**Subject: Tracked bomb disposal robot for a metro operator**

We equip the security teams of a city metro and need a tracked robot to inspect, lift and carry away suspect bags, so that nobody has to walk up to them. We expect to order 60 a year. It is a mid-priced tool: cost matters, but so does repair in the depot.

It must pass ticket gates 560 mm wide and stand in a 1.15 m van bay with its arm folded. Ready to work, it may weigh no more than 70 kg. The station stairs rise 160 mm a step at 30 degrees. On the flat we want at least 0.5 m/s. A call-out lasts two hours, mostly watching and handling, with short drives. The depot is equipped for a 24 V supply.

On a level platform it must lift 15.9 kg held 457 mm ahead of the tracks, and 8 kg at full reach. The claw must reach the floor, 750 mm ahead of the tracks, and 1.2 m up. It must take objects 140 mm across and turn them to any angle. If power fails or someone presses stop, the arm must not drop and the robot must not roll away.

Radio is forbidden near a device. Control and pictures go through the fibre reel and console already in the van, which handle one video picture and an RS-422 link. The operator needs to see the way ahead, the claw, and an all-round view from above, one at a time, also in the dark.

The team's disruptor has to ride on the arm. Its clamp takes a 14 mm peg and rests on a flat pad 50 by 36 mm. It is fired over two wires, and must be safe until someone at the robot has armed it.

Expect rain, grit and wet floors.

The designer's answer:

## What the station asks of it

I size for a 65 kg robot. Three cases govern:

- **Stairs:** 65 × 9.81 × sin 30° = 319 N of pull.
- **Turning on the spot:** with friction of 0.7 and 660 mm of ground contact, the turning moment is 0.7 × 638 × 0.66 / 4 = 74 N m. Tracks 348 mm apart must each pull 212 N.
- **Lifting:** 15.9 kg is 156 N. The tracks' front lies 187 mm ahead of the first ground axle, so this load hangs 644 mm ahead of the tipping line.

## Choices that settle the layout

| Question | Chosen | Alternative, and why it loses |
|---|---|---|
| Getting onto stairs | Fixed raised front, axle 180 mm up | Flippers add two powered axes; a 160 mm riser does not need them |
| Track | Bought toothed belt with moulded cleats | A one-piece track needs a mould 1,905 mm round for 120 tracks a year |
| Shoulder drive | Worm and wheel | A linear actuator swinging 150° keeps only cos 75° = 26% of its lever at the ends. On a 100 mm crank, 180 N m then takes 7.0 kN, just where the arm lies lowest |
| Battery | Two lead-acid blocks at the rear | See below |

The batteries weigh 7.8 kg and sit 577 mm behind the tipping line. They balance 7.8 × 577 / 644 = 7.0 kg of payload. With them alone I estimate that the robot would tip at 17 kg in the close-in case, only 7% above the load and too little under a suspect bag. Two steel blocks on the rear plate, 5 kg with their bolts and 728 mm behind the tipping line, add 5 × 728 / 644 = 5.7 kg, so it tips at 22.7 kg. Moving the batteries to mid-hull, 350 mm back, would cost 2.7 kg; a pack of half the weight would cost 3.5 kg. Either would need more steel to make up for it, so weight at the tail is useful.

## Tracks that keep their belt on a stair nose

Each track is a unit between two 5 mm plates, held to the hull by three M8 bolts. The raised front wheel drives, which leaves the rear wheel free to slide and tension the belt with a jack screw.

A 200 W, 28:1 right-angle gearmotor with a brake drives through a 39:41 spur pair. It gives 15.5 N m continuously and 39 N m at peak. At the belt's 52.5 mm pitch radius that is 295 N and 742 N per track. Two tracks give 590 N against the stairs' 319 N. At 630°/s the speed is 0.58 m/s.

A nose between two wheels pushes the belt up towards the plates. The plates are arched to leave 29 mm midway. At 550 N of belt tension, reaching them takes 4 × 550 × 29 / 220 = 290 N. One track's whole share on the stairs is 276 N with an empty claw. A 15.9 kg bag adds up to 68 N, so on stairs it may press the belt against the plates. Before release the belt must be set to 344 × 220 / (4 × 29) = 652 N or more, and its bearings and jack checked for that, or the arches need acetal skids. An acetal shoe backs the climbing ramp, and a tail roller keeps the robot from going over backward.

## An arm that stays up without power

The links are 345 and 510 mm, with 295 mm from wrist to claw tips. The elbow folds 155°, which brings the wrist back within the tracks' length.

I estimate the arm at 10 kg. Its own weight adds about 50 N m at the shoulder close in, and 60 N m at full reach.

| Joint | Need, N m | Rated, N m | Wheel teeth | Gearhead load / allowed, N m |
|---|---|---|---|---|
| Shoulder | 156 × 0.724 + 50 = 163 | 180 | 28 | 11.7 / 15 |
| Elbow | 156 × 0.51 + 25 = 105 | 115 | 25 | 8.4 / 9.3 |
| Wrist | 156 × 0.274 + 2 = 45 | 52 | 25 | 3.8 / 5 |

The gearhead load is the joint torque divided by the teeth and by 55% efficiency. At full reach the shoulder needs 78.5 × 1.12 + 60 = 148 N m. The elbow's figure holds for 15.9 kg under a claw that points down from a level forearm. With forearm and claw both level it would need about 156 × 0.784 + 30 = 152 N m, beyond its rating, so heavy loads are carried with the claw down.

The worm's lead angle is 7°, too steep to trust to friction under vibration, so all three motors have spring-applied brakes. Angular-contact bearings take the worm's thrust, and bronze bushes carry the 45 mm shafts. Two 6 mm dowels at each end pass the shoulder's torque into the bars: at 200 N m peak, 200 / 2 / 0.035 = 2.9 kN each, or 101 MPa in shear.

## A claw that rolls without end

The grip motor lies inside the hollow roll spindle and is fed by a slip ring, so no cable limits the roll. An M8 screw pulls a nut that rocks both fingers. Each finger is a parallelogram, so the pads stay parallel. The nut's 18 mm stroke opens them to 156 mm.

The screw gives 1,500 N. Each finger gets 750 N on a 21.9 mm lever against a 112 mm link, about 150 N at the pad. The screw is only 19% efficient and therefore holds its grip without power.

## Pieces and processes at 60 a year

Few shapes repeat often enough for a mould or die. Most pieces are cut from plate or bar.

| Pieces | Material | Process and what it asks |
|---|---|---|
| Hull channel, end plates, deck | 5052 | Laser, bend, weld; flat blanks and one bend radius |
| Track plates | 6061 | Laser; bearing seats bored in one set-up |
| Forearm, shoulder case, hand | 6061 | Milled; pockets open to faces that covers or caps close |
| Arm bars, finger links | 7075 | Milled; paired bores made in one set-up |
| Jaws | 7075 | Laser; pivots reamed |
| Track axles, joint shafts | 7075 | Turned |
| Sprockets | 7075 | Milled from both faces |
| Worms, track gears | 42CrMo4 | Turned or hobbed, hardened, ground |
| Rollers, shoes, skids | Acetal | Turned or milled |
| Cleats | CR rubber | Moulded onto the belt; 76 × 60 = 4,560 a year justify the mould |
| Rear frame | S355 | Sawn, mitred, welded |
| Ballast blocks | S355 | Sawn from 70 × 50 mm flat bar, drilled |

Motors, throated worm wheels, belts, bearings, seals, cameras, lamps, connectors and batteries are bought.

## Wires, pictures and the firing line

Two 7.6 mm cables loop round the shoulder and over the elbow. One carries motor power; the other is screened and carries signals. A video switch sends one of three cameras down the fibre: drive, claw or mast. The mast head pans through a slip ring, and all three views have lamps.

The stop button cuts the motor relay and the brake supply together. A latch keeps the relay open until the operator resets it.

The disruptor rides on a 14 mm steel peg and a 50 × 36 mm plate on the forearm. Its firing circuit is isolated, needs the key on the deck, and shorts both posts at rest.

Lids sit on sponge gaskets. Most cables enter through glands or panel sockets, and the arm's joints run behind V-rings or an O-ring.

## Building and repairing it

1. Weld and coat the hull, then fit its sockets and slide the board in through the battery bay.
2. Bolt on the shoulder, then the forearm with its two bars, then the hand.
3. Build each track on its inner plate, close it with the outer plate, and bolt it on.
4. Fit the drive camera and its lamp, then the batteries, lids, rear frame, mast, tether stalk, tail and ballast.

In the depot the battery lid opens by four hand screws. The belt is tensioned through a window in the outer plate. A whole track unit comes off by its three bolts once its motor cable is freed.

## Verdict against the brief

- **Gate, 560 mm:** met; 458 mm with the handles hanging, 504 mm with them out.
- **Van bay, 1.15 m:** met; 1,031 mm from front cleats to tail roller. The folded arm, claw turned up, ends 510 cos 10° − 345 cos 15° − 80 + 51 = 140 mm ahead of the first ground axle, inside the cleats' 187 mm.
- **Mass, 70 kg:** to be weighed. I planned 55 kg; I now estimate about 65 kg, 18% over plan, of which 5 kg are ballast.
- **Speed, 0.5 m/s:** met, 0.58 m/s.
- **Stairs:** pull is sufficient; climbing and balance to be tested. Noses lie 320 mm apart along the tracks, so as one leaves the rear wheel, the next bears 660 − 320 = 340 mm behind the tipping line. With the arm held ahead and the centre of mass taken 185 mm up, the weight falls at 22.7 × 644 / 65 + 185 × tan 30° = 332 mm, just ahead of that nose. These 8 mm rest on estimates, so the centre of mass has to be measured and the arm's reach on stairs set from it. With the arm folded it falls behind it and the robot leans back on its tail, so it climbs with the arm ahead.
- **15.9 kg close in:** by estimate the joints carry it with the claw pointing down, the elbow with only 10 N m to spare, so the arm must be weighed and that sum redone. With forearm and claw both level the elbow's rating falls short. The buyer has still to say whether lifting with the claw down is enough; if not, the elbow needs 152 / 25 / 0.55 = 11.1 N m from its gearhead. The shoulder's gearmotor gives 11.7 N m, but its 42 mm head needs a larger forearm, as the room in this one is 38 mm. With the ballast, the estimated tipping load of 22.7 kg leaves 43%; to be tested.
- **8 kg at full reach:** the joints carry it; estimated to tip at 9.6 + 5 × 728 / 1,040 = 13.1 kg on the level. Facing down a 10° ramp it would tip at 7.4 kg without the ballast, short of the load; with it, at 7.4 + 5 × (728 cos 10° − 125 sin 10°) / (1,040 cos 10° + 240 sin 10°) = 10.7 kg.
- **Reach:** met; the tips touch the floor up to 800 mm ahead, and reach 871 mm ahead above it and 1.39 m up.
- **Object, 140 mm; any angle:** met, 156 mm and endless roll; the jaw lips asked for below must leave 140 mm of it clear.
- **Holding without power:** every track and arm motor has a spring-applied brake, and the grip's screw locks itself. The brakes' holding torque is to be tested; on the stairs, with the ballast and a 15.9 kg bag, each track must hold 80.9 × 9.81 × sin 30° / 2 = 198 N, so its motor needs 198 × 0.0525 / 29.4 = 0.35 N m. The roll misses this need: it has no brake, so a load held off its axis may turn the claw when power fails. Even under power its rated torque holds 15.9 kg only within 5.5 / 156 = 35 mm of the axis. The roll motor needs a spring-applied brake, its torque and its room among the wires behind the motor still to be worked out; it takes two more wires than the hand's eight-pin plug has.
- **Two hours at 24 V:** voltage met, duration to be tested. The 288 Wh are a 20-hour rating; over two hours about 200 are usable. The brakes and relay take up to 1.2 × 24 = 29 W, and cameras, lamps, fibre converter and processor about 25 W. That leaves about 11 minutes of driving at full rated current, less whatever the arm uses.
- **Fibre and three views:** met on the robot: no radio, and one converter for RS-422 and the picture switched from three cameras. Its wavelength, plug and video format have yet to be matched to the van's reel and console, from the buyer's data.
- **Darkness:** each view has a lamp; their range is to be tested.
- **Disruptor:** peg, flat pad and arming met. The pad's two M4 screws are countersunk, their 2.5 mm heads sunk into the 3 mm plate; button heads would stand 2.2 mm proud and hold the clamp off it. Recoil to be tested.
- **Rain and grit:** to be tested.
- **Mid price:** not costed.

Two more trade-offs remain. The pads hold 15.9 kg by friction only at a coefficient above 0.52, so wet or greasy objects must be hooked or carried from below. A sure hold on them is missed: the jaw tips need inward lips that catch a bag's handle or underside. The opening spares 156 − 140 = 16 mm for them; how they clear each other when closed, and still let the pads reach an object deeper than the jaws, has to be worked out. The model below has neither these lips nor the roll brake, and it can't be released without them. The tracks have no encoders, so the operator judges distance by camera.

design.py (build123d, millimetres) builds the pieces and their assembly, and ends with product, the parts list, where each made piece names the folder of its shop programs. Part 1 of 5:

FILE: design.py
"""Tracked bomb disposal robot: two track units, a hull, a worm-driven arm with a claw, and a camera mast.

The robot faces -x, with x = 0 at the first ground axle. 

Screws, set screws and worm plugs go in with medium thread locker, which also seals tapped holes that run through.
The faces of the gear cases, the laps and ends of the forearm's covers, and the faces of the junction block, the hand and the mast
take liquid gasket. Worms and spur gears run in grease."""
import math
from collections import defaultdict, namedtuple
from contextlib import contextmanager
from functools import cache

from build123d import *


# Track units. X runs rearward, Y up and Z across, from the middle of the belt.
TRACK_Y, TRACK_WIDTH = 174, 75
WHEEL_PITCH, AXLE_Z = 220, 56
WHEELS = [(k * WHEEL_PITCH, AXLE_Z) for k in range(4)]
WHEEL_TURNS = (-10, -45, 45, -30)
SPROCKET_AT = (-119, 180)
ROLLER_D, ROLLER_WIDTH = 74, 54
BELT_PITCH, BELT_TEETH, BELT_TOOTH, BELT_BACK, BELT_CORD, TREAD_T = 12.7, 150, 2.3, 2, 0.7, 2  # size 750 H
BELT_TIP, BELT_FLANK = 4.45, 20  # ISO 5296 H tooth, 6.1 wide at its root
GAP_FLOOR, GAP_DEPTH, GAP_ROUND = 4.19, 3.05, 1.6  # ISO 5294 H groove with straight flanks
CLEATS, CLEAT_HEIGHT, CLEAT_FOOT, CLEAT_TOP, CLEAT_BEVEL = 38, 12.7, 22, 13, 9
SPROCKET_TEETH, SPROCKET_WIDTH, SPROCKET_COLLAR = 26, 22, -29
SPROCKET_R = SPROCKET_TEETH * BELT_PITCH / (2 * math.pi) - BELT_CORD
PLATE_T, PLATE_IN, PLATE_NOSE, PLATE_ARCH = 5, 33, 47.5, (41, 49)  # the arches' heights at their ends and in the middle
PLATE_LOBE = ROLLER_D / 2 - 5  # behind the discs
PLATE_OUT = PLATE_IN + PLATE_T
DISC_T, GROUND_DISC_D, RAISED_DISC_D, DISC_HOLE = 5, 96, 124, 12
DISC_BOLTS = [(0, -12), (0, 12)]
WHEEL_BEARING, AXLE_D, AXLE_SHOULDER, AXLE_END = (35, 47, 7), 40, 31.5, 39
WHEEL_SEAT = 46.98  # N7 seat of F6807, whose C3 clearance allows for two pressed rings
SPACERS = [(82, 93), (337, 114), (580, 88)]
SERVICE_SCREWS = [(x, z) for x in (-28, 53, 134) for z in (125, 169)]
HANDLE_AT, HANDLE_SPAN, HANDLE_REACH, HANDLE_ROD, HANDLE_BEND, HANDLE_PIN, HANDLE_POST = (271, 138), 100, 28, 8, 12, 8, 17
GUIDES, LOWER_GUIDE_AT, GUIDE_T = [(-31, 203, -10), (607, 91.5, -10)], (590, 53), 6  # x, z, lean
GUIDE_SCREWS = [(-6.5, 0), (6.5, 0)]
SKID_D, SKID_GAP, SKIDS = 16, 0.3, (184, 383, 482, 581)  # the skids' places along the top run, from the rear wheel
SHOE_SCREWS, RAMP_RELIEF = [(-11, 61), (-11, 122)], 5
TENSION_WINDOW, TENSION_BLOCK_X, TENSION_BRIDGE_X, TENSION_BOSS = (528, 553, 53, 94), (553, 571), 601, 54
TENSION_TRAVEL = (-6, 4)
TENSION_SCREWS, JACK_Z, JACK_LENGTH, JACK_SOCKET = [(564, 57), (564, 75)], 60, 60, 3
DRIVE_MODULE, DRIVE_GEAR, DRIVE_PINION, DRIVE_FACE, DRIVE_ANGLE = 2, 41, 39, 9, -22.5
TRACK_MOTOR_HEIGHT, TRACK_MOTOR_TAIL, MOTOR_PILOT, MOTOR_SHOULDER, GEAR_CASE_PCD = 50, 200, 26, 2, 38
DRIVE_SEAL, GEAR_CASE_FLOOR, GEAR_HUB = (55, 63, 5), 4, 7
MOTOR_FACE, GEAR_Z = TRACK_MOTOR_HEIGHT - PLATE_IN, SPROCKET_COLLAR + 2 * SPROCKET_WIDTH + GEAR_HUB
PINION_HUB = GEAR_Z - MOTOR_FACE - MOTOR_SHOULDER
DRIVE_KEY, DRIVE_KEY_Z, DRIVE_KEY_FLOOR, DRIVE_KEYWAY = (12, 8, 56), 2.5, 15, 23.3  # DIN 6885
PINION_BORE = 14.03  # a slip fit for retaining compound on the motor's keyed 14 mm shaft
DRIVE_CENTRES = DRIVE_MODULE * (DRIVE_GEAR + DRIVE_PINION) / 2
MOTOR_AT = (SPROCKET_AT[0] + DRIVE_CENTRES * math.cos(math.radians(DRIVE_ANGLE)),
            SPROCKET_AT[1] + DRIVE_CENTRES * math.sin(math.radians(DRIVE_ANGLE)))
MOTOR_SCREWS = [(x, y) for x in (0, 36) for y in (-18, 18)]
MOTOR_DOWELS = [(-18, 0), (36, 0)]  # they hold the gears' centres, and the gear case's seal on its hub
TRACK_CABLE, TRACK_CABLE_D = (215, 118), 10
GLAND_WASHER, GLAND_WASHER_T = (16, 20, 1.2), 1  # free, and its thickness when squeezed under the gland's shoulder

# Hull and deck, in the product's frame.
HULL_FRONT, HULL_REAR, HULL_HALF, HULL_BOTTOM, HULL_T, HULL_BEND, REAR_T = 20, 682, 122, 44, 4, 5, 8
HULL_EDGE = 0.3  # the break on the channel's cut ends
DECK_Z, DECK_T, GASKET_T, GASKET_FREE = 152, 10, 1, 1.5
FLOOR_Z, DECK_UNDER = HULL_BOTTOM + HULL_T, DECK_Z - DECK_T
BATTERY, BATTERY_X, BATTERY_Y, TRAY_T = (151, 98, 95), 577, 49, 8  # at the rear they balance the arm
BATTERY_POSTS, BATTERY_POST = [(-62, -34), (-62, 34)], 2  # minus and plus, M5
BAY_X, BAY_HALF, LEAD_SLOT_X, LEAD_SLOT_HALF = (493, 655), 99.5, 480, 72
LID_X, LID_HALF, LID_HEIGHT = (472, 662), 104.5, 33
LID_SCREWS, WING_SCREW = [(486, -90), (486, 90)], (609, 170)
WING_LENGTH, WING_TIP, WING_SEAT = 22, 1.5, 7  # a 90 degree point to ISO 4027, and the mouth of its seat in the lid
WING_DRAW = (WING_SEAT - WING_TIP) / 2  # how far off centre the point finds its seat; the loose lid stands 1.4 high on its pads
LID_PILLARS, PILLAR_D, PILLAR_END = [(BATTERY_X + x, y) for x in (-45, 45) for y in (-75, 75)], 16, 0.6
COVER_X, COVER, COVER_OPENING, DECK_COVER_T = 365, (138, 232), (120, 204), 4
COVER_SCREWS = [(COVER_X + x, y) for x in (-60, 0, 60) for y in (-109, 109)]
BOARD, BOARD_X, BOARD_Z = (160, 190, 1.6), 352, 58
BOARD_SCREWS = [(x, y) for x in (-40, 67) for y in (-88, 0, 88)]
BOARD_SOCKETS = {  # family, x, y and the nets of its pins
    "J1": ("XT90", 62, 28, ["BAT", "GND"]),
    "J2": ("Mega-Fit", -34, -69, ["L_B", "L_A", "SAFE", "BRAKE"]),
    "J3": ("Mega-Fit", -34, 69, ["R_B", "R_A", "SAFE", "BRAKE"]),
    "J4": ("Micro-Fit", -34, -19, ["ELBOW_A", "ELBOW_B", "WRIST_A", "WRIST_B", "ROLL_A", "ROLL_B", "GRIP_A", "GRIP_B", "SAFE", "HOLD"]),
    "J5": ("XH", 66, -56, ["+5V", "GND", "ELBOW_POS", "WRIST_POS", "+12V", "VIDEO_CLAW", "VIDEO_RTN"]),
    "J6": ("Micro-Fit", -34, -42, ["SHOULDER_A", "SHOULDER_B", "SAFE", "HOLD", "+5V", "GND", "SHOULDER_POS", None]),
    "J7": ("PH", 54, -78, ["PAN_A", "PAN_B", "TILT_A", "TILT_B", "+12V", "GND", "VIDEO_MAST", "VIDEO_RTN", "ZOOM"]),
    "J8": ("XH", 38, -80, ["+12V", "GND", "VIDEO_DRIVE", "VIDEO_RTN"]),
    "J9": ("PH", 50, -18, ["+12V", "GND", "TX_P", "TX_N", "RX_P", "RX_N", "VIDEO", "VIDEO_RTN"]),
    "J10": ("XH", 66, 67, ["+24V", "SAFE"]),
    "J11": ("PH", 66, 78, ["+24V", "GND"]),
    "J13": ("XH", 54, 70, ["TOOL", "TOOL_LOW", "SCREEN"]),
    "J14": ("PH", 66, 55, ["KEY", "ARMED", None]),
    "J15": ("Micro-Fit", 30, 3, ["CHARGE", "GND"]),
    "J16": ("PH", -36, 36, ["+24V", "LAMP", None, None]),
}
STRIP_X = 453  # the row of sockets and switches between the two lids
MAST_GLAND_Y, ARM_SOCKET_Y, BREAKER_Y, KEY_Y, STOP_Y = -100, (-66, -32), 10, 50, 92
STOP_TOWER_D, STOP_TOWER_BORE, STOP_TOWER, STOP_PANEL, STOP_FOOT = 36, 31, 40, 3, 5  # it lifts the button above lid, knobs and key
STOP_SCREWS = [(0, -23), (0, 23)]
BREAKER_DEPTH, BREAKER_STUDS = 36, [(0, -9), (0, 9)]
CAMERA_GLAND, LINK_AT, CHARGE_AT = (240, -100), (352, 70), (280, 92)
VENT_AT = (215, 90)  # lets the batteries' gas out of the sealed hull
LINK_SCREWS, LINK_PLUG_X = [(-41, 0), (41, 0)], 22
TIE_MOUNTS = [(-1, 305, 112), (1, 170, 92), (1, 280, 92), (1, 480, 112), (1, 620, 112)]  # side wall, x, z
LID_RING_AT, GAUGE_AT, GAUGE_SCREWS = (392, 20), (92, 112), [(83, 82), (101, 82)]
GAUGE_BODY, GAUGE_PLAY = (20.4, 36.4), 0.6  # its bezel covers the play in the laser-cut opening
DRIVE_LAMP_AT, LAMP_SEAT = (104, 80), 38
LAMP_BRACKET_T, LAMP_BRACKET_BEND, LAMP_BRACKET_WIDTH = 3, 4, 32
LAMP_BRACKET_Y, LAMP_SCREWS = (-13, 16, 40), [(-9, 32), (9, 32)]  # y of its tip, its web and its toe
FRAME_X, FRAME_Y, FRAME_TOP, FRAME_D, FRAME_WALL, FRAME_SOCKET = (565, 653), 114, 392, 12, 2, 20
FOOT_X, FOOT_WIDTH, FOOT_HEIGHT = (548, 690), 18, 28
FOOT_SCREWS = (590, 630)
STALK_AT, STALK_ANGLE, STALK_WIDTH, STALK_TUBE = (696, -90, 200), 41, 30, (16, 2, 105)
TETHER_END = [1110, -90, 250]  # it goes on to the operator's reel
STALK_SCREWS = [(671, 171), (683, 161)]
STALK_BLOCK, STALK_THROAT = 62, 7  # the block's length along the tether, and the radius between it and its foot
TAIL_PIVOT, TAIL_ROLLER, TAIL_HALF, TAIL_ARM_T = (728, 70), (826, 52), 44, 6
TAIL_SQUARE = 16  # the bar that keeps the arms from turning
TAIL_BRACKET_HALF, TAIL_WEB, TAIL_HEAD, TAIL_HEAD_Z = 16, 17, 38, (114, 152)
TAIL_SCREWS = (96, 122, 135)  # heights on the rear plate
TAIL_SIDE_SCREW = (HULL_REAR + 8, 106)
TAIL_RODS, TAIL_ROD = [(709, -10), (709, 10)], (8, 76)
BALLAST, BALLAST_AT, BALLAST_SCREWS = (50, 70, 92), (46, 125), (102, 132)  # width, height and length; y and z of its middle; heights on the rear plate
DRIVE_CAMERA_AT, CAMERA_D, CAMERA_LENGTH = (78, -95, 222), 25, 50
CAMERA_FOOT = [(10, 22.5), (36, 22.5)]
DECK_CLAMP_AT = (140, -62)

SHOULDER_AT, UPPER_ARM, FOREARM = (80, 0, 240), 345, 510
UPPER_ELEVATION, FORE_ELEVATION, HAND_ELEVATION, CLAW_ROLL = 38, 18, 4, 40
BASE_X, BASE_HALF, BASE_T = (25, 292), 44, 8
BASE_SCREWS = [(x, y) for x in (42, 135, 265) for y in (-36.5, 36.5)]
CASE_SCREWS = [(-26, -20), (-26, 16), (165, -14), (165, 14)]
SHOULDER_WIRE_X, RING_SEAT = 200, (18.2, 1.6)  # the wires go down through two O-rings 14 x 2
SHOULDER_WIRE = (SHOULDER_AT[0] + SHOULDER_WIRE_X, 0)
BAR_IN, BAR_T, BAR_HALF, BAR_EYE = 40, 12, 19, 23
BAR_POCKETS, BAR_RIM = [(30, 74), (80, 112), (186, 232), (238, 284)], 5
CROSS_SCREWS, BAR_CLAMP_X, BRACKET_X = (125, 160), 178, 300
HUB_PCD, SPIGOT_D, SPIGOT = 35, 25, 4  # the shafts' ends
HUB_COUNTERBORE = (9.5, 5)  # ISO 4762 M5 heads in the bars
HUB_DOWELS = [(0, -HUB_PCD / 2), (0, HUB_PCD / 2)]  # they carry the torque into the bars and the wrist flange
BEAM_TOP, BEAM_BOTTOM, BEAM_KINK, BEAM_SEAMS = 71, 26, 250, (140, 355)
COVER_LAP, SEAM_GAP, LAP_GAP = 16, 0.4, 0.1  # the covers meet in half laps; the gap at the tongue's end is filled with liquid gasket
BEAM_LUGS = (196, 246, 327)  # screws along the beam's top edge
BEAM_MIDDLE = (BEAM_TOP + BEAM_BOTTOM) / 2
JUNCTION_X, JUNCTION_STEP, JUNCTION_HIGH, JUNCTION_LOW, SOCKET_PITCH = (112, 245), 170, 28, 12, 25
JUNCTION_SCREWS = [(116, BEAM_MIDDLE), (241, BEAM_MIDDLE - 9), (241, BEAM_MIDDLE + 9)]
TOOL_PLATE_X, TOOL_PLATE_SCREWS = (246, 296), [(258, 0), (284, 0)]
TERMINAL_X, PEG_X, SPARE_SOCKET_X, HAND_SOCKET_X = (196, 222), 264, 308, 346
FOREARM_TIE_X = 298
ARM_CABLE_D, DECK_CABLE_D, HAND_CABLE_D, CAMERA_CABLE_D, CLAMP_PITCH, CLAMP_LIFT = 7.6, 5, 4.5, 2.8, 16, 8.5

# Worm drives of shoulder, elbow and wrist: the wheel's axis is Z, the motor lies toward +X
#
#           teeth  N m at the joint  tooth force  flank pressure  root shear  N m at the gearhead  key pressure
#                  rated / peak      rated        520 allowed     100 allowed rated / allowed      peak
# shoulder  28     180 / 200         4.3 kN       430 MPa         39 MPa      11.7 / 15            70 MPa
# elbow     25     115 / 155         3.1 kN       385 MPa         28 MPa      8.4 / 9.3            75 MPa
# wrist     25     52 / 64           1.4 kN       260 MPa         13 MPa      3.8 / 5              31 MPa
Gearbox = namedtuple("Gearbox", "teeth radius inside pocket key motor_pcd motor_screw")  # inside, pocket: half the room's width and the motor pocket's height
SHOULDER_BOX, FOREARM_BOX = Gearbox(28, 55, 24, 21.5, 36, 35, 4), Gearbox(25, 51, 19, 19, 28, 26, 3)
WORM_MODULE, WORM_D, WORM_TIP, WHEEL_FACE, WHEEL_HUB, WORM_BACKLASH = 3, 24, 29.7, 22, 62, 0.2
WORM_LEAD = math.pi * WORM_MODULE
WORM_HALF, WORM_NECK, WORM_END, WORM_BEARING = 18, 25, 46, (10, 30, 9)
WORM_JOURNAL, WORM_STUB = WORM_BEARING[0] + 0.01, WORM_BEARING[0] - 0.02  # a k5 seat, and a slip fit for retaining compound
WORM_SEAT = WORM_NECK + WORM_BEARING[2]
PLUG_THREAD, PLUG_PITCH, PLUG_LENGTH, PLUG_FACE = 32, 1.5, 10, -45
COVER_T = 5
CASE_R, CASE_IN, CASE_HALF = FOREARM_BOX.radius, FOREARM_BOX.inside, FOREARM_BOX.inside + COVER_T
SHAFT_D, SHAFT_BORE, WHEEL_BORE, WHEEL_KEY_FLOOR, BUSH_D, BUSH_FLANGE = 45, 20, 46, 19, 49, 2
BUSH_BORE = SHAFT_D + 0.04  # closes to H7 when the bush is pressed in
DOWEL_D, DOWEL_OVER, DOWEL_LENGTH, DOWEL_HOLE = 5, 0.01, 12, 7  # ISO 2338 m6
DOWEL_SLOT_OVER, DOWEL_SLOT_TRAVEL = 0.04, 0.5  # the second dowel's slot: its width over the nominal size, and its room each way
RING_SCREWS, COVER_DOWELS, SENSOR_ANGLE, SENSOR_FLOOR = (161, 215, 270, 320), (187, 293), 35, 14  # angles round the wheel
MAGNET_INSET, MAGNET_WIDTH, MAGNET_T = 16.5, 7, 2  # the track's middle from the case's rim
POCKET_START, COUPLING_X, MOTOR_PLATE_X, MOTOR_PLATE_T = 38, 38.5, 59, 6
COUPLING_D, COUPLING_LENGTH, TANG, TANG_LENGTH = 19, 20, 5, 8
ARM_MOTOR_D, ARM_MOTOR_SHAFT, BRAKE_D, BRAKE_LENGTH = 32, 10, 20, 18
ARM_MOTORS = {"Shoulder": (42, 56, 57), "Elbow": (37, 53, 57), "Wrist": (32, 44, 42)}  # gearhead's diameter and length, motor's length
SHOULDER_BOX_END, SHOULDER_LENGTH, SHOULDER_DEPTH, SHOULDER_STEP = 178, 211, 80, 12

# Hand and claw. X runs along the claw from the wrist's axis.
HAND_OFFSET, HAND_HALF, HAND_X, HAND_Y = -58, 26, (-32, 50), (-28, 52)
HAND_BOLTS = [(x, y) for x in (-17, 17) for y in (-19.75, 19.75)]
HAND_BOLT_SINK = 8  # the M4x50 end 1 mm short of the flange's back
WRIST_RING, WRIST_GROOVE, WRIST_GROOVE_DEPTH = (57, 3), (56.5, 64), 1.6  # an O-ring in the forearm's side; the wrist flange turns on it, outside its holes
HAND_SCREWS = [(y, z) for y in (-23, 47) for z in (-21, 21)]
NOSE_T, CAP_DEPTH, CAP_FLOOR = 12, 28, 3
RING_STAND = 7  # room for the leads that leave the slip ring's back
HAND_RING_X = HAND_X[0] - CAP_DEPTH + CAP_FLOOR + RING_STAND
HAND_GLANDS = [(-46, 8), (-46, 30)]
ROLL_GEAR, ROLL_PINION, ROLL_FACE, ROLL_GEAR_X, ROLL_MOTOR_X = 42, 28, 8, 41, 29  # module 1
PINION_BEARING, PINION_COLLAR, ROLL_PILOT, ROLL_WALL = (15, 24, 5), 1, 12, 3
ROLL_CENTRES = (ROLL_GEAR + ROLL_PINION) / 2
ROLL_BEARING, HAND_MOTOR_D, HAND_MOTOR_PCD, ROLL_MOTOR_LENGTH, GRIP_MOTOR_LENGTH = (30, 42, 7), 22, 17, 60, 76
HAND_DOWELS, NOSE_DOWELS = [(0, 26), (26, 0)], [(34, -21), (34, 21)]
PALM_X, PALM_HALF, PALM_SLOT, PALM_FLOOR = 69, 14, 8, 80
PALM_SCREWS = [(y, z) for y in (-18.6, 18.6) for z in (-4, 4)]
OUTER_PIVOT, INNER_PIVOT, FINGER_LINK, FINGER_ANGLE, LINK_T, SHANK_T = (102, 36), (125, 15), 112, -3, 15.6, 8
CRANK, CRANK_TIP, NUT_X, GRIP_STROKE = 25, 10, 90, 18
CRANK_ANGLE = -90 - math.degrees(math.asin((OUTER_PIVOT[0] - NUT_X) / CRANK))
JAW_T, JAW_LENGTH, JAW_FACE, JAW_SPACER, PAD_X = 6, 81, -28, (36, -19), (44, 76)
CLAW_CAMERA_X, CLAW_CAMERA_Y, CLAW_CAMERA_WIDTH = (-10, 60), (26, 70), 36
CLAW_CAMERA_SCREWS = [(0, 31), (26, 31)]

# Camera mast. The head's X looks forward, Y up and Z to the right.
MAST_AT, MAST_D, MAST_BORE, MAST_BOTTOM = (546, -154), 50, 45, 236
PAN_CASE_D, PAN_CASE_Z, PAN_SPIGOT, COLLAR_D, HEAD_Z = 56, (340, 376), 10, 66, 398
POST_REACH = math.dist(MAST_AT, (FRAME_X[0], -FRAME_Y))
POST_ANGLE = math.degrees(math.atan2(-FRAME_Y - MAST_AT[1], FRAME_X[0] - MAST_AT[0]))
POST_SCREWS = [(y, z) for y in (-10.5, 10.5) for z in (7, 24)]
PAN_NECK_D, PAN_NECK, PAN_GAP, SKIRT_BORE, SKIRT_SEAT = 32, 5, 1, 62, 19  # the case's neck carries a V-ring, up inside the collar's skirt
MAST_FLOOR, MAST_DRAIN_AT, MAST_DRAIN, MAST_CUPS = 5, (18, 0), 4, 11  # the socket's cups stand clear of the drained floor
PAN_GEAR, PAN_PINION, PAN_MODULE, PAN_BEARING = 30, 24, 0.5, (17, 26, 5)
PAN_SEAT, TILT_SEAT = 25.99, 15.99  # M7 seats of 6803 and F688
PAN_CENTRES = PAN_MODULE * (PAN_GEAR + PAN_PINION) / 2
PAN_ROOM_D, PAN_REGISTER = 29, 1.5  # the motor's plate centres in the gear room
PAN_PLATE_SCREWS = [(10, -15.5), (10, 15.5), (-10, -15.5), (-10, 15.5)]
HEAD_MOTOR_D, HEAD_MOTOR_LENGTH, HEAD_PILOT, HEAD_MOTOR_SCREWS = 16, 44, 7, [(0, -6.5), (0, 6.5)]
TEE_Y, TEE_R, TEE_HALF, TILT_Y, CHEEK_HALF, CHEEK_T = 30, 22, 32, 104, 25, 17
TEE_BOLTS = [(x, z) for x in (-10, 10) for z in (-24, 24)]
TEE_BORE, TEE_SCREW_R = 30, 18.5
TEE_SCREWS = [(-TEE_SCREW_R, TEE_Y), (TEE_SCREW_R, TEE_Y), (0, TEE_Y - TEE_SCREW_R)]
TEE_CAP_D, TEE_CAP, TEE_CAP_FLAT, TEE_CAP_LEAN = 46, 22, 21, 25  # the socket on its flat leans back
CHEEK_PAIR = [(-4.5, 69), (4.5, 69)]
CHEEK_SCREWS = [(x, y) for x in (-20, 20) for y in (14, 80)] + [(0, 124)] + CHEEK_PAIR
TILT_PULLEYS, TILT_BEARING = (14.5, 23.1), (8, 16, 5)  # 3GT, 16 and 25 teeth
TILT_CENTRES = 74.15  # the 210-3GT belt lies taut on them
TILT_MOTOR_Y = TILT_Y - TILT_CENTRES
TILT_RANGE, TILT_STOP_R = (-45, 90), 11  # a pin behind the axis runs in a slot of the cheek
ZOOM_X, ZOOM_HALF = (-28, 44), 26
HOOD_X, HOOD_T, HOOD_DROP = (18, 58), 1.5, 34
HOOD_SCREWS = [(30, -12), (30, 12)]

ALU, ALU_SHEET, ALU_HARD = "aluminium 6061-T6", "aluminium 5052-H32", "aluminium 7075-T6"
STAINLESS, STAINLESS_SHEET, GEAR_STEEL, BRONZE, ACETAL = "stainless steel 303", "stainless steel 304", "alloy steel 42CrMo4", "phosphor bronze", "acetal (POM)"
FRAME_STEEL = "structural steel S355"
GREY, ARM_GREY, BLACK, ANODISED = "#4b4f53 paint", "#5b5d60 paint", "#1d1d20 paint", "#1d1d20 anodised"
PIECES = {}


def made(name, material, finish, **more):
    """Enters a piece that the shop makes in the parts list."""
    def enter(function):
        PIECES[name] = {"folder": function.__name__[5:], "material": material, "finish": finish, **more}
        return cache(function)
    return enter


def bought(name, what, finish="stainless steel", **more):
    """Enters a bought piece in the parts list."""
    PIECES[name] = {"bought": what, "finish": finish, **more}
    return name


def thread(male, d, pitch, start, end):
    return {"male": male, "d": d, "pitch": pitch, "from": list(start), "to": list(end)}


def tapped(d, pitch, depth, places):
    return [thread(False, d, pitch, p.position, (p * Pos(0, 0, -depth)).position) for p in places]


# ---------------------------------------------------------------- features

def polar(r, angle, about=(0, 0)):
    return about[0] + r * math.cos(math.radians(angle)), about[1] + r * math.sin(math.radians(angle))


def circle_of(d, count, start=0):
    return [polar(d / 2, start + 360 * k / count) for k in range(count)]


def shifted(spots, by):
    return [(x + by[0], y + by[1]) for x, y in spots]


def on(face, level, spots=((0, 0),)):
    """Places on the face that looks toward "+X", "-Y"...; a spot gives the other two coordinates."""
    axis = "XYZ".index(face[1])
    normal = [(k == axis) * (1 if face[0] == "+" else -1) for k in range(3)]
    return [Location(Plane((*s[:axis], level, *s[axis:]), (0, 1, 0) if axis == 0 else (1, 0, 0), normal)) for s in spots]


def drill(d, depth, places, sink=0, counterbore=None):
    """Holes; sink is the mouth of a 90 degree countersink or lead-in, counterbore is (diameter, depth)."""
    down = dict(align=(Align.CENTER, Align.CENTER, Align.MAX), mode=Mode.SUBTRACT)
    with Locations(*places):
        Cylinder(d / 2, depth, **down)
        if sink:
            Cone(d / 2, sink / 2, (sink - d) / 2, **down)
        if counterbore:
            Cylinder(counterbore[0] / 2, counterbore[1], **down)


def boss(d, height, places):
    with Locations(*places):
        Cylinder(d / 2, height, align=(Align.CENTER, Align.CENTER, Align.MIN))


def pad(sketch, start, end, plane=Plane.XY, mode=Mode.ADD):
    extrude(plane.offset(start) * sketch, end - start, dir=plane.z_dir, mode=mode)


def pocket(sketch, start, end, plane=Plane.XY):
    pad(sketch, start, end, plane, Mode.SUBTRACT)


def outline(*corners):
    """A closed sketch through (x, y) or (x, y, corner radius)."""
    area = sum(a[0] * b[1] - a[1] * b[0] for a, b in zip(corners, corners[1:] + corners[:1]))
    with BuildSketch(mode=Mode.PRIVATE) as sketch:
        Polygon(*[c[:2] for c in (corners if area > 0 else corners[::-1])], align=None)
        for corner in corners:
            if len(corner) > 2 and corner[2]:
                fillet(sketch.vertices().sort_by_distance((*corner[:2], 0))[0], corner[2])
    return sketch.sketch


def panel(x0, x1, y0, y1, r=0):
    return outline((x0, y0, r), (x1, y0, r), (x1, y1, r), (x0, y1, r))


def centred(size, r=0, at=(0, 0)):
    return panel(at[0] - size[0] / 2, at[0] + size[0] / 2, at[1] - size[1] / 2, at[1] + size[1] / 2, r)


def tangents(circles):
    """The angle at which a band round circles (x, y, r), taken anticlockwise, leaves each for the next."""
    return [math.degrees(math.atan2(b[1] - a[1], b[0] - a[0]) - math.acos((a[2] - b[2]) / math.dist(a[:2], b[:2])))
            for a, b in zip(circles, circles[1:] + circles[:1])]


def band(*circles):
    """The sketch that a taut band round the circles encloses."""
    leave = tangents(circles)
    with BuildSketch(mode=Mode.PRIVATE) as sketch:
        with BuildLine():
            for k, (x, y, r) in enumerate(circles):
                after = circles[(k + 1) % len(circles)]
                CenterArc((x, y), r, leave[k - 1], (leave[k] - leave[k - 1]) % 360)
                Line(polar(r, leave[k], (x, y)), polar(after[2], leave[k], after))
        make_face()
    return sketch.sketch


def dowel_seats(d, depth, places):
    """A reamed hole for one dowel, and for the other a slot that points at it and takes up the scatter of their distance"""
    hole, slot = places
    drill(d, depth, [hole])
    ends = [(side * DOWEL_SLOT_TRAVEL, 0, (d + DOWEL_SLOT_OVER) / 2) for side in (-1, 1)]
    pocket(band(*ends), -depth, 0, Plane(slot.position, hole.position - slot.position, Plane(slot).z_dir))


def turned(start, outside, inside=(), edge=0.5):
    """A body about Z. outside and inside are steps (diameter, up to z); ends, shoulders and mouths get a lead-in chamfer."""
    def side(steps):
        ends = [start] + [z for _, z in steps]
        return [(d / 2, z) for (d, _), a, b in zip(steps, ends, ends[1:]) for z in (a, b)]
    corners = side(outside) + side(inside or [(0, outside[-1][1])])[::-1]
    points = []
    for k, corner in enumerate(corners):
        before, after = Vector(corners[k - 1]) - corner, Vector(corners[(k + 1) % len(corners)]) - corner
        if edge and corner[0] and (k < 2 * len(outside) or corner[1] in (start, outside[-1][1])) and after.cross(before).Z > 0 and min(before.length, after.length) > 2.2 * edge:
            points += [Vector(corner) + way.normalized() * edge for way in (before, after)]
        else:
            points.append(Vector(corner))
    revolve(Plane.XZ * outline(*[(p.X, p.Y) for p in points]), Axis.Z)


def gear_teeth(module, teeth, backlash=0.1):
    """A 20 degree involute wheel, with a tooth on +X."""
    pitch, pressure = module * teeth / 2, math.radians(20)
    base, root, tip = pitch * math.cos(pressure), pitch - 1.25 * module, pitch + module

    def half(r):
        roll = math.acos(min(base / r, 1))
        return math.degrees(math.pi / 2 / teeth - backlash / 2 / pitch + math.tan(pressure) - pressure - math.tan(roll) + roll)
    foot = max(base, root)
    flank = (foot, (foot + tip) / 2, tip)
    with BuildLine(mode=Mode.PRIVATE) as tooth:
        for hand in (-1, 1):
            ThreePointArc(*[polar(r, hand * half(r)) for r in flank])
            if foot > root:
                Line(polar(root, hand * half(foot)), polar(foot, hand * half(foot)))
        CenterArc((0, 0), tip, -half(tip), 2 * half(tip))
        CenterArc((0, 0), root, half(foot), 360 / teeth - 2 * half(foot))
    return Face(Wire([edge.rotate(Axis.Z, 360 * k / teeth) for k in range(teeth) for edge in tooth.edges()]))


def keyway(width, reach, start, end):
    """DIN 6885 keyway toward +X in a hub."""
    pocket(panel(0, reach, -width / 2, width / 2), start, end)


def tang(thickness, start, end):
    """Two flats on a shaft's end, square to Y."""
    for side in (-1, 1):
        pocket(centred((20, 10), at=(0, side * (thickness / 2 + 5))), start, end)


def key_shape(width, length, middle=0):
    return band((0, middle - (length - width) / 2, width / 2), (0, middle + (length - width) / 2, width / 2))


def keyseat(width, length, floor, middle):
    """DIN 6885 keyseat toward +X in a shaft."""
    pocket(key_shape(width, length, middle), floor, floor + 10, Plane.YZ)


# ---------------------------------------------------------------- track units

def belt_circles(out=0):
    """The wheels that the belt wraps, grown by out from the tips of its teeth."""
    return ((*SPROCKET_AT, SPROCKET_R - BELT_TOOTH + out), (*WHEELS[0], ROLLER_D / 2 + out), (*WHEELS[-1], ROLLER_D / 2 + out))


def along_belt(count, bedded=0):
    """Even places along the belt's cords, in step with the sprocket; X points out of the belt. On the bends they lie deeper by bedded."""
    circles = belt_circles(BELT_TOOTH + BELT_CORD)
    leave, spans = tangents(circles), []
    for k, (x, y, r) in enumerate(circles):
        after = circles[(k + 1) % 3]
        spans += [(r * math.radians((leave[k] - leave[k - 1]) % 360), k, True),
                  (math.dist(polar(r, leave[k], (x, y)), polar(after[2], leave[k], after)), k, False)]
    length = sum(span[0] for span in spans)
    first = circles[0][2] * math.radians((DRIVE_ANGLE - leave[-1]) % (360 / SPROCKET_TEETH))
    for n in range(count):
        run = (first + n * length / count) % length
        for span, k, curved in spans:
            if run <= span:
                x, y, r = circles[k]
                angle = leave[k - 1] + math.degrees(run / r) if curved else leave[k]
                yield Pos(x, y) * Rot(0, 0, angle) * (Pos(r - bedded, 0) if curved else Pos(r, run))
                break
            run -= span


def flanks(tip, height):
    """The corners of a belt's tooth, or of its groove, from the tip at x = 0 outward."""
    root = tip / 2 + height * math.tan(math.radians(BELT_FLANK))
    return [(height, -root), (0, -tip / 2), (0, tip / 2), (height, root)]


def belt_run(k):
    """Where the belt leaves a wheel: 0 for the climbing ramp, 2 for the top run. X points out from its teeth's tips, Y along it."""
    x, y, r = belt_circles()[k]
    return Pos(x, y) * Rot(0, 0, tangents(belt_circles())[k]) * Pos(r, 0)


def on_run(k, spots):
    return [tuple((belt_run(k) * Pos(*spot)).position)[:2] for spot in spots]


def skid_spots():
    return on_run(2, [(-SKID_GAP - SKID_D / 2, along) for along in SKIDS])


@made("Cleat", "rubber CR", "#2b2d31 rubber")
def make_cleat():
    with BuildPart() as cleat:  # raw rubber is pressed and vulcanised on the belt's back, which is of the same compound
        pad(outline((-CLEAT_FOOT / 2, 0), (CLEAT_FOOT / 2, 0), (CLEAT_TOP / 2, CLEAT_HEIGHT), (-CLEAT_TOP / 2, CLEAT_HEIGHT)), -TRACK_WIDTH / 2, TRACK_WIDTH / 2, Plane.YZ)
        chamfer(cleat.edges().filter_by(Axis.Y).group_by(Axis.Z)[-1], CLEAT_BEVEL)
    return cleat.part


@made("Ramp shoe", ACETAL, "black plastic")
def make_ramp_shoe():
    with BuildPart() as shoe:  # kerbs and stairs press the belt on it, clear of the plates' edges
        pad(outline((-SKID_GAP, 34, 20), (-SKID_GAP, 146, 20), (-3, 153), (-17, 128, 6), (-17, 56, 6), (-3, 27)), -PLATE_IN, PLATE_IN)
        drill(5, 18, on("+Z", PLATE_IN, SHOE_SCREWS) + on("-Z", -PLATE_IN, SHOE_SCREWS))
    return shoe.part


@made("Belt skid", ACETAL, "black plastic")
def make_belt_skid():
    with BuildPart() as skid:  # carries the top run above the plates' edges
        turned(-PLATE_IN, [(SKID_D, PLATE_IN)], [(5, 18 - PLATE_IN), (0, PLATE_IN - 18), (5, PLATE_IN)])
    return skid.part


def guide_screws():
    return [polar(s, lean, (x, z)) for x, z, lean in GUIDES for s, _ in GUIDE_SCREWS] + shifted(GUIDE_SCREWS, LOWER_GUIDE_AT)


def arch(front, rear):
    """The room over the ground run between two wheels. With an empty claw a stair's nose lifts the belt by up to 28 mm in the middle, where it has 29; at the ends it wraps the rollers."""
    low, high = PLATE_ARCH
    with BuildSketch(mode=Mode.PRIVATE) as room:
        add(outline((front, 0), (front, low), ((front + rear) / 2, high, 400), (rear, low), (rear, 0)))
        with Locations((front, AXLE_Z), (rear, AXLE_Z)):
            Circle(PLATE_LOBE, mode=Mode.SUBTRACT)
        fillet([room.vertices().sort_by_distance((x, low, 0))[0] for x in (front + PLATE_LOBE, rear - PLATE_LOBE)], 10)
    return room.sketch


def track_plate():
    """What the inner and the outer plate share."""
    rear = WHEELS[-1][0]
    lobes = [x for x, _ in WHEELS[:-1]] + [rear + TENSION_TRAVEL[0]]
    pad(band((*SPROCKET_AT, PLATE_NOSE), (*WHEELS[0], PLATE_LOBE), (rear + 3, AXLE_Z, PLATE_LOBE), (rear, AXLE_Z + 3, PLATE_LOBE)), 0, PLATE_T)
    for span in zip(lobes, lobes[1:]):
        pocket(arch(*span), 0, PLATE_T)
    drill(WHEEL_SEAT, PLATE_T, on("+Z", PLATE_T, [SPROCKET_AT, *WHEELS[:-1]]))
    pocket(band(*[(rear + x, AXLE_Z, TENSION_BOSS / 2 + 0.15) for x in TENSION_TRAVEL]), 0, PLATE_T)
    pocket(belt_run(0) * outline((0, 12), (-RAMP_RELIEF, 30, 20), (-RAMP_RELIEF, 156, 20), (0, 170)), 0, PLATE_T)
    drill(5.5, PLATE_T, on("+Z", PLATE_T, TENSION_SCREWS + skid_spots() + on_run(0, SHOE_SCREWS)))
    drill(4, PLATE_T, on("+Z", PLATE_T, guide_screws()))


@made("Outer plate", ALU, GREY)
def make_outer_plate():
    with BuildPart() as plate:
        track_plate()
        drill(11, PLATE_T, on("+Z", PLATE_T, SPACERS))
        pocket(panel(*TENSION_WINDOW, 2.5), 0, PLATE_T)  # spanners reach the jack screw and its lock nut
        pocket(panel(8, 124, 133, 161, 10), 0, PLATE_T)  # service opening
        drill(4, PLATE_T, on("+Z", PLATE_T, SERVICE_SCREWS))
        drill(6.6, PLATE_T, on("+Z", PLATE_T, shifted([(-HANDLE_SPAN / 2, 0), (HANDLE_SPAN / 2, 0)], HANDLE_AT)))
    return plate.part


@made("Inner plate", ALU, GREY)
def make_inner_plate():
    with BuildPart() as plate:
        track_plate()
        drill(16.5, PLATE_T, on("+Z", PLATE_T, SPACERS))
        drill(5.5, PLATE_T, on("+Z", PLATE_T, shifted(MOTOR_SCREWS, MOTOR_AT)))
        dowel_seats(DOWEL_D, PLATE_T, on("+Z", PLATE_T, shifted(MOTOR_DOWELS, MOTOR_AT)))
        drill(18, PLATE_T, on("+Z", PLATE_T, [TRACK_CABLE]))
        for window in ((108, 182, 62, 112), (258, 316, 62, 128), (14, 182, 126, 154), (358, 404, 62, 118), (476, 540, 60, 94)):  # for lightness
            pocket(panel(*window, 12), 0, PLATE_T)
    return plate.part


@made("Service cover", ALU, GREY)
def make_service_cover():
    with BuildPart() as cover:
        pad(outline((-40, 117, 8), (142, 117, 10), (149, 147, 60), (142, 177, 10), (-40, 177, 8)), 0, 2)
        drill(4.5, 2, on("+Z", 2, SERVICE_SCREWS))
    return cover.part


def wheel_disc(d, holes):
    with BuildPart() as disc:
        boss(d, DISC_T, on("+Z", 0))
        drill(DISC_HOLE, DISC_T, on("+Z", DISC_T, circle_of(d - 2 * DISC_HOLE - 2, holes)))
        drill(6.6, DISC_T, on("+Z", DISC_T, DISC_BOLTS))
    return disc.part


@made("Ground disc", ALU, BLACK)
def make_ground_disc():
    return wheel_disc(GROUND_DISC_D, 11)


@made("Raised disc", ALU, BLACK)
def make_raised_disc():
    return wheel_disc(RAISED_DISC_D, 13)


def axle(seat, shoulder=AXLE_SHOULDER, collar=()):
    journal = WHEEL_BEARING[0] + 0.01  # k5
    turned(-AXLE_END, [(journal, -shoulder), *collar, (seat, shoulder), (journal, AXLE_END)], [(14, AXLE_END)])
    drill(6, 14, on("+Z", AXLE_END, DISC_BOLTS) + on("-Z", -AXLE_END, DISC_BOLTS))


@made("Wheel axle", ALU_HARD, "aluminium")
def make_wheel_axle():
    with BuildPart() as part:
        axle(AXLE_D + 0.1)  # pressed into the roller, and pinned to it
        drill(4, AXLE_D / 2, on("+X", AXLE_D / 2 + 1))
    return part.part


@made("Drive axle", ALU_HARD, "aluminium")
def make_drive_axle():
    with BuildPart() as part:
        axle(AXLE_D + 0.04, collar=[(38.5, 1 - AXLE_SHOULDER), (AXLE_D + 4, SPROCKET_COLLAR)])  # sprockets and gear are pressed up to the collar
        keyseat(DRIVE_KEY[0], DRIVE_KEY[2], DRIVE_KEY_FLOOR, DRIVE_KEY_Z)
    return part.part


@made("Roller", ACETAL, "black plastic")
def make_roller():
    with BuildPart() as roller:
        turned(-ROLLER_WIDTH / 2, [(ROLLER_D, ROLLER_WIDTH / 2)], [(AXLE_D, ROLLER_WIDTH / 2)], edge=1)
        drill(4, ROLLER_D / 2, on("+X", ROLLER_D / 2))  # its pin holds it when heat eases the press fit
    return roller.part


@cache
def sprocket_blank():
    with BuildPart() as blank:
        boss(2 * SPROCKET_R, SPROCKET_WIDTH, on("+Z", 0))
        drill(20, SPROCKET_WIDTH, on("+Z", SPROCKET_WIDTH, circle_of(70, 8, 22.5)))
        drill(AXLE_D, SPROCKET_WIDTH, on("+Z", SPROCKET_WIDTH), sink=AXLE_D + 1)
    return blank.part


@cache
def sprocket_rim():
    with BuildSketch(mode=Mode.PRIVATE) as rim:
        Circle(SPROCKET_R)
        with PolarLocations(SPROCKET_R - GAP_DEPTH, SPROCKET_TEETH):
            add(outline(*flanks(GAP_FLOOR, GAP_DEPTH + 1)), mode=Mode.SUBTRACT)
        fillet(rim.vertices(), GAP_ROUND)
    return rim.sketch


@made("Sprocket", ALU_HARD, "#2e2e30 anodised")
def make_sprocket():
    with BuildPart() as sprocket:  # ten teeth in mesh share the peak pull of 740 N
        add(sprocket_blank())
        pad(sprocket_rim(), 0, SPROCKET_WIDTH, mode=Mode.INTERSECT)
        keyway(DRIVE_KEY[0], DRIVE_KEYWAY, 0, SPROCKET_WIDTH)
    return sprocket.part


@made("Drive gear", GEAR_STEEL, "blackened steel")
def make_drive_gear():
    with BuildPart() as gear:  # the seal runs on its hub, which keeps the sprockets away from the pinion
        pad(gear_teeth(DRIVE_MODULE, DRIVE_GEAR), 0, DRIVE_FACE)
        turned(-GEAR_HUB, [(DRIVE_SEAL[0], 1)])
        drill(AXLE_D, DRIVE_FACE, on("+Z", DRIVE_FACE) + on("-Z", -GEAR_HUB), sink=AXLE_D + 1)
        keyway(DRIVE_KEY[0], DRIVE_KEYWAY, -GEAR_HUB, DRIVE_FACE)
    return gear.part


@made("Drive pinion", GEAR_STEEL, "blackened steel")
def make_drive_pinion():
    with BuildPart() as gear:  # its hub stops on the shoulder of the motor's shaft
        pad(gear_teeth(DRIVE_MODULE, DRIVE_PINION), 0, DRIVE_FACE)
        turned(-PINION_HUB, [(MOTOR_PILOT - 1, 1)])
        drill(PINION_BORE, DRIVE_FACE, on("+Z", DRIVE_FACE) + on("-Z", -PINION_HUB), sink=PINION_BORE + 1)
        drill(16, DRIVE_FACE, on("+Z", DRIVE_FACE, circle_of(44, 6, 30)))
        keyway(5, 9.3, -PINION_HUB, DRIVE_FACE)
    return gear.part


def round_gears(gap):
    return band((0, 0, DRIVE_MODULE * (DRIVE_GEAR / 2 + 1) + gap), (DRIVE_CENTRES, 0, DRIVE_MODULE * (DRIVE_PINION / 2 + 1) + gap))


@made("Gear case", ALU, ANODISED)
def make_gear_case():
    height, motor = PLATE_IN - MOTOR_FACE - GASKET_T, (DRIVE_CENTRES, 0)
    with BuildPart() as case:  # it lies on the motor's face, and the outer plate shuts it
        pad(round_gears(4.5), 0, height)
        pocket(round_gears(1), GEAR_CASE_FLOOR, height)
        drill(DRIVE_SEAL[1], GEAR_CASE_FLOOR, on("+Z", GEAR_CASE_FLOOR), sink=DRIVE_SEAL[1] + 1)
        drill(MOTOR_PILOT, GEAR_CASE_FLOOR, on("+Z", GEAR_CASE_FLOOR, [motor]))
        drill(4.5, GEAR_CASE_FLOOR, on("+Z", GEAR_CASE_FLOOR, shifted(circle_of(GEAR_CASE_PCD, 4, 45), motor)), sink=9)
    return case.part


@made("Gear case gasket", "foam", "black foam")
def make_gear_case_gasket():
    with BuildPart() as gasket:  # closed-cell nitrile sponge, squeezed by a third
        pad(round_gears(4.5), 0, GASKET_FREE)
        pocket(round_gears(1), 0, GASKET_FREE)
    return gasket.part


@made("Track spacer", ALU, "aluminium")
def make_track_spacer():
    with BuildPart() as spacer:  # its long spigot carries the standoff
        turned(HULL_HALF - TRACK_Y + 1, [(16.3, -PLATE_IN), (20, PLATE_IN), (10.8, PLATE_OUT - 0.5)], [(8.5, PLATE_OUT - 0.5)])
    return spacer.part


@made("Track standoff", ALU, ANODISED)
def make_track_standoff():
    length = TRACK_Y - PLATE_OUT - HULL_HALF
    with BuildPart() as ring:
        turned(0, [(28, length)], [(16.5, length)])
    return ring.part


@made("Tension slide", ALU, ANODISED)
def make_tension_slide():
    reach = TENSION_BRIDGE_X - WHEELS[-1][0]
    with BuildPart() as slide:  # its boss runs in the plate's slot and holds the rear bearing
        with BuildSketch() as shape:
            Circle(PLATE_LOBE)
            add(outline((0, -19), (0, 19), (reach - 7, 19, 6), (reach - 7, -19, 6)))
            fillet(shape.vertices().filter_by(lambda v: -PLATE_LOBE < v.X < 0), 12)
        extrude(amount=-PLATE_T)
        boss(TENSION_BOSS, PLATE_T, on("+Z", 0))
        drill(WHEEL_SEAT, 2 * PLATE_T, on("-Z", -PLATE_T), counterbore=(51, PLATE_T - 1.5))
        drill(4.5, PLATE_T, on("+Z", 0, [(reach, -12), (reach, 12)]), sink=9.2)
    return slide.part


@made("Rear axle", ALU_HARD, "aluminium")
def make_rear_axle():
    with BuildPart() as part:
        axle(AXLE_D + 0.1, AXLE_SHOULDER - 1.5)  # its bearings sit deeper, in the tension slides
        drill(4, AXLE_D / 2, on("+X", AXLE_D / 2 + 1))
    return part.part


@made("Tension bridge", ALU, ANODISED)
def make_tension_bridge():
    with BuildPart() as bridge:
        Box(14, 38, 2 * (PLATE_IN - PLATE_T))
        drill(8.2, JACK_SOCKET, on("-X", -7, [(JACK_Z - AXLE_Z, 0)]))  # the jack screw's tip turns in it
        for face, level in (("+Z", PLATE_IN - PLATE_T), ("-Z", PLATE_T - PLATE_IN)):
            drill(4, 14, on(face, level, [(0, -12), (0, 12)]))
    return bridge.part


@made("Tension block", ALU, ANODISED)
def make_tension_block():
    front, rear = TENSION_BLOCK_X
    with BuildPart() as block:  # the jack screw's nut
        pad(panel(front, rear, 49, 81, 3), -PLATE_IN, PLATE_IN)
        drill(8, rear - front, on("+X", rear, [(JACK_Z, 0)]))
        drill(5, 14, on("+Z", PLATE_IN, TENSION_SCREWS) + on("-Z", -PLATE_IN, TENSION_SCREWS))
    return block.part


@made("Track guide", ACETAL, "black plastic")
def make_track_guide():
    with BuildPart() as guide:
        pad(outline((-13, -7, 5), (13, -7, 5), (13, 35, 10), (-13, 35, 10)), 0, GUIDE_T)
        drill(4.5, GUIDE_T, on("+Z", GUIDE_T, GUIDE_SCREWS), sink=9)
    return guide.part


@made("Lower guide", ACETAL, "black plastic")
def make_lower_guide():
    with BuildPart() as guide:  # its nose leads the ground run on to the rear wheel
        pad(outline((-13, 7, 4), (-13, -5, 4.5), (-48, -5, 4), (-48, -23, 4), (-13, -23, 4.5), (-13, -35, 4), (13, -35, 4), (13, 7, 7)), 0, GUIDE_T)
        drill(4.5, GUIDE_T, on("+Z", GUIDE_T, GUIDE_SCREWS))
    return guide.part


@made("Handle", STAINLESS_SHEET, "chrome")
def make_handle():
    half = HANDLE_SPAN / 2
    with BuildPart() as handle:
        with BuildLine(Plane.XZ):
            FilletPolyline((-half, -4), (-half, HANDLE_REACH), (half, HANDLE_REACH), (half, -4), radius=HANDLE_BEND)
        with BuildSketch(Plane((-half, 0, -4))):
            Circle(HANDLE_ROD / 2)
        sweep()
        drill(3, 2 * HANDLE_SPAN, on("+X", HANDLE_SPAN))
    return handle.part

@made("Handle post", STAINLESS, "stainless steel")
def make_handle_post():
    with BuildPart() as post:
        turned(-14, [(6, -2.5), (4.6, 0), (16, HANDLE_POST)])  # M6
        pocket(panel(-4.2, 4.2, -12, 4.05, 2.1), 2, HANDLE_POST)  # the slot's end stops the handle clear of the fingers
        drill(10, 16, on("+Y", 8, [(0, HANDLE_PIN)]))  # room for the handle's heel
        drill(3, 16, on("+X", 8, [(0, HANDLE_PIN)]))
    return post.part


# ---------------------------------------------------------------- hull

def hull_section(inset):
    r = HULL_BEND + HULL_T - inset
    half, bottom = HULL_HALF - inset, HULL_BOTTOM + inset
    return outline((-half, bottom, r), (half, bottom, r), (half, DECK_UNDER), (-half, DECK_UNDER))


@made("Hull channel", ALU_SHEET, GREY)
def make_hull_channel():
    with BuildPart() as hull:
        pad(hull_section(0), HULL_FRONT, HULL_REAR, Plane.YZ)
        ends = hull.edges().filter_by(Plane.YZ).filter_by_position(Axis.Z, 0, DECK_UNDER - HULL_T)
        chamfer(ends, HULL_EDGE)  # filed when the end plates' welds are dressed
        pocket(hull_section(HULL_T), HULL_FRONT, HULL_REAR, Plane.YZ)
        drill(10.5, 2 * HULL_HALF, on("+Y", HULL_HALF, SPACERS))  # M8 clinch nuts
        drill(16.2, 2 * HULL_HALF, on("+Y", HULL_HALF, [TRACK_CABLE]))  # M16 glands
        drill(4.2, HULL_T, on("+Z", FLOOR_Z, shifted(BOARD_SCREWS, (BOARD_X, 0))))  # M3 clinch standoffs
    return hull.part


@made("Front plate", ALU_SHEET, GREY)
def make_front_plate():
    with BuildPart() as plate:
        pad(hull_section(HULL_T), 0, HULL_T)
    return plate.part


@made("Rear plate", ALU_SHEET, GREY)
def make_rear_plate():
    with BuildPart() as plate:
        pad(hull_section(HULL_T), 0, REAR_T)
        pocket(centred([side + GAUGE_PLAY for side in GAUGE_BODY], 1, GAUGE_AT), 0, REAR_T)
        drill(6, REAR_T, on("+Z", REAR_T, [(0, z) for z in TAIL_SCREWS]))
        drill(8, REAR_T, on("+Z", REAR_T, [(s * BALLAST_AT[0], z) for s in (-1, 1) for z in BALLAST_SCREWS]))
        drill(4, REAR_T, on("+Z", REAR_T, GAUGE_SCREWS))
    return plate.part


def battery_bay():
    """The batteries' way through the deck, with a wide slot for their leads."""
    half = [(LEAD_SLOT_X, LEAD_SLOT_HALF), (BAY_X[0], LEAD_SLOT_HALF), (BAY_X[0], BAY_HALF), (BAY_X[1], BAY_HALF)]
    return outline(*[(x, y, 5.5) for x, y in half], *[(x, -y, 5.5) for x, y in half[::-1]])


@made("Deck", ALU_SHEET, GREY)
def make_deck():
    def holes(d, spots):
        drill(d, DECK_T, on("+Z", DECK_T, spots))
    with BuildPart() as deck:
        pad(panel(HULL_FRONT, HULL_REAR, -HULL_HALF, HULL_HALF, 2), 0, DECK_T)
        pocket(battery_bay(), 0, DECK_T)
        pocket(centred(COVER_OPENING, 5, (COVER_X, 0)), 0, DECK_T)
        holes(8, BASE_SCREWS)
        holes(6, [(x, y) for x in FOOT_SCREWS for y in (-FRAME_Y, FRAME_Y)])
        holes(5, LID_SCREWS + COVER_SCREWS + shifted(CAMERA_FOOT, DRIVE_CAMERA_AT) + shifted(LAMP_SCREWS, DRIVE_LAMP_AT))
        holes(4, [DECK_CLAMP_AT, *shifted(STOP_SCREWS, (STRIP_X, STOP_Y))])
        holes(12, [VENT_AT, CAMERA_GLAND, DRIVE_LAMP_AT, CHARGE_AT, (STRIP_X, MAST_GLAND_Y)])  # M12 x 1.5
        holes(12.3, [(STRIP_X, BREAKER_Y), (STRIP_X, STOP_Y), SHOULDER_WIRE])
        holes(16, [(STRIP_X, y) for y in (*ARM_SOCKET_Y, KEY_Y)])  # M16 x 1.5
    return deck.part


def stop_foot(thickness):
    r = STOP_TOWER_D / 2
    pad(band((*STOP_SCREWS[0], 6), (0, 0, r), (*STOP_SCREWS[1], 6), (0, 0, r)), 0, thickness)
    drill(4.5, thickness, on("+Z", thickness, STOP_SCREWS))


@made("Stop tower", ALU, GREY)
def make_stop_tower():
    with BuildPart() as tower:
        stop_foot(STOP_FOOT)
        boss(STOP_TOWER_D, STOP_TOWER, on("+Z", 0))
        drill(22.3, STOP_TOWER, on("-Z", 0), counterbore=(STOP_TOWER_BORE, STOP_TOWER - STOP_PANEL))  # IEC 60947-5-1 button, for panels of 1 to 6 mm
    return tower.part


@made("Tower gasket", "foam", "black foam")
def make_tower_gasket():
    with BuildPart() as gasket:  # closed-cell EPDM sponge, squeezed by a third
        stop_foot(GASKET_FREE)
        drill(24, GASKET_FREE, on("+Z", GASKET_FREE))
    return gasket.part


LID_CATCH = (WING_SCREW[0], WING_SCREW[1] - DECK_Z - GASKET_T)


@made("Battery lid", ALU, GREY)
def make_battery_lid():
    with BuildPart() as lid:  # its pillars hold the batteries down
        pad(panel(*LID_X, -LID_HALF, LID_HALF, 6), 0, LID_HEIGHT)
        pocket(battery_bay(), 0, LID_HEIGHT - 3)
        boss(PILLAR_D, LID_HEIGHT - PILLAR_END, on("+Z", PILLAR_END, LID_PILLARS))
        drill(5.5, LID_HEIGHT, on("+Z", LID_HEIGHT, LID_SCREWS))
        drill(2, WING_DRAW + 0.3, on("+Y", LID_HALF, [LID_CATCH]) + on("-Y", -LID_HALF, [LID_CATCH]), sink=WING_SEAT)  # the wing screws' cones draw it down
    return lid.part


@made("Lid gasket", "foam", "black foam")
def make_lid_gasket():
    with BuildPart() as gasket:
        pad(panel(*LID_X, -LID_HALF, LID_HALF, 6), 0, GASKET_FREE)  # closed-cell EPDM sponge, squeezed by a third
        pocket(battery_bay(), 0, 2)
        drill(5.5, 2, on("+Z", 2, LID_SCREWS))
    return gasket.part


@made("Battery tray", ALU_SHEET, GREY)
def make_battery_tray():
    length, width = BATTERY[0] + 1, 2 * BATTERY_Y + BATTERY[1] + 1
    with BuildPart() as tray:  # a frame, stitch welded to the floor along its outer edge
        pad(centred((length + 16, width + 16), 5), 0, TRAY_T)
        pocket(centred((length, width), 2), 0, TRAY_T)
    return tray.part


@made("Battery pad", "rubber EPDM", "black rubber")
def make_battery_pad():
    with BuildPart() as block:  # a pillar of the lid squeezes it by an eighth
        boss(PILLAR_D, 12, on("+Z", 0))
    return block.part


@made("Electronics cover", ALU, GREY)
def make_electronics_cover():
    with BuildPart() as cover:
        pad(centred(COVER, 8, (COVER_X, 0)), 0, DECK_COVER_T)
        drill(5.5, DECK_COVER_T, on("+Z", DECK_COVER_T, COVER_SCREWS))
        drill(4, DECK_COVER_T, on("+Z", DECK_COVER_T, shifted(LINK_SCREWS, LINK_AT) + [LID_RING_AT]))
        drill(20.2, DECK_COVER_T, on("+Z", DECK_COVER_T, [LINK_AT]))  # the link unit's lead and plug pass it
    return cover.part


@made("Cover gasket", "foam", "black foam")
def make_cover_gasket():
    with BuildPart() as gasket:
        pad(centred(COVER, 8, (COVER_X, 0)), 0, GASKET_FREE)  # closed-cell EPDM sponge, squeezed by a third
        pocket(centred(COVER_OPENING, 5, (COVER_X, 0)), 0, 2)
        drill(5.5, 2, on("+Z", 2, COVER_SCREWS))
    return gasket.part


@made("Lamp bracket", ALU_SHEET, BLACK)
def make_lamp_bracket():
    (tip, web, toe), t, r = LAMP_BRACKET_Y, LAMP_BRACKET_T, LAMP_BRACKET_BEND
    with BuildPart() as bracket:  # the lamp drops into its hole, is aimed, and is locked by a nut from below
        pad(outline((tip, LAMP_SEAT), (tip, LAMP_SEAT - t), (web, LAMP_SEAT - t, r), (web, 0, r + t), (toe, 0), (toe, t), (web + t, t, r), (web + t, LAMP_SEAT, r + t)),
            -LAMP_BRACKET_WIDTH / 2, LAMP_BRACKET_WIDTH / 2, Plane.YZ)
        drill(10.5, t, on("+Z", LAMP_SEAT))
        drill(5.5, t, on("+Z", t, LAMP_SCREWS))
    return bracket.part


@made("Main board", "FR4", "green")
def make_main_board():
    with BuildPart() as board:
        pad(centred(BOARD, 3), 0, BOARD[2])
        drill(3.2, BOARD[2], on("+Z", BOARD[2], BOARD_SCREWS))
        for ref in ("J2", "J3"):  # pegs of the Mega-Fit headers
            drill(3, BOARD[2], on("+Z", BOARD[2], shifted([(-3.2, -8), (-3.2, 8)], BOARD_SOCKETS[ref][1:3])))
    return board.part
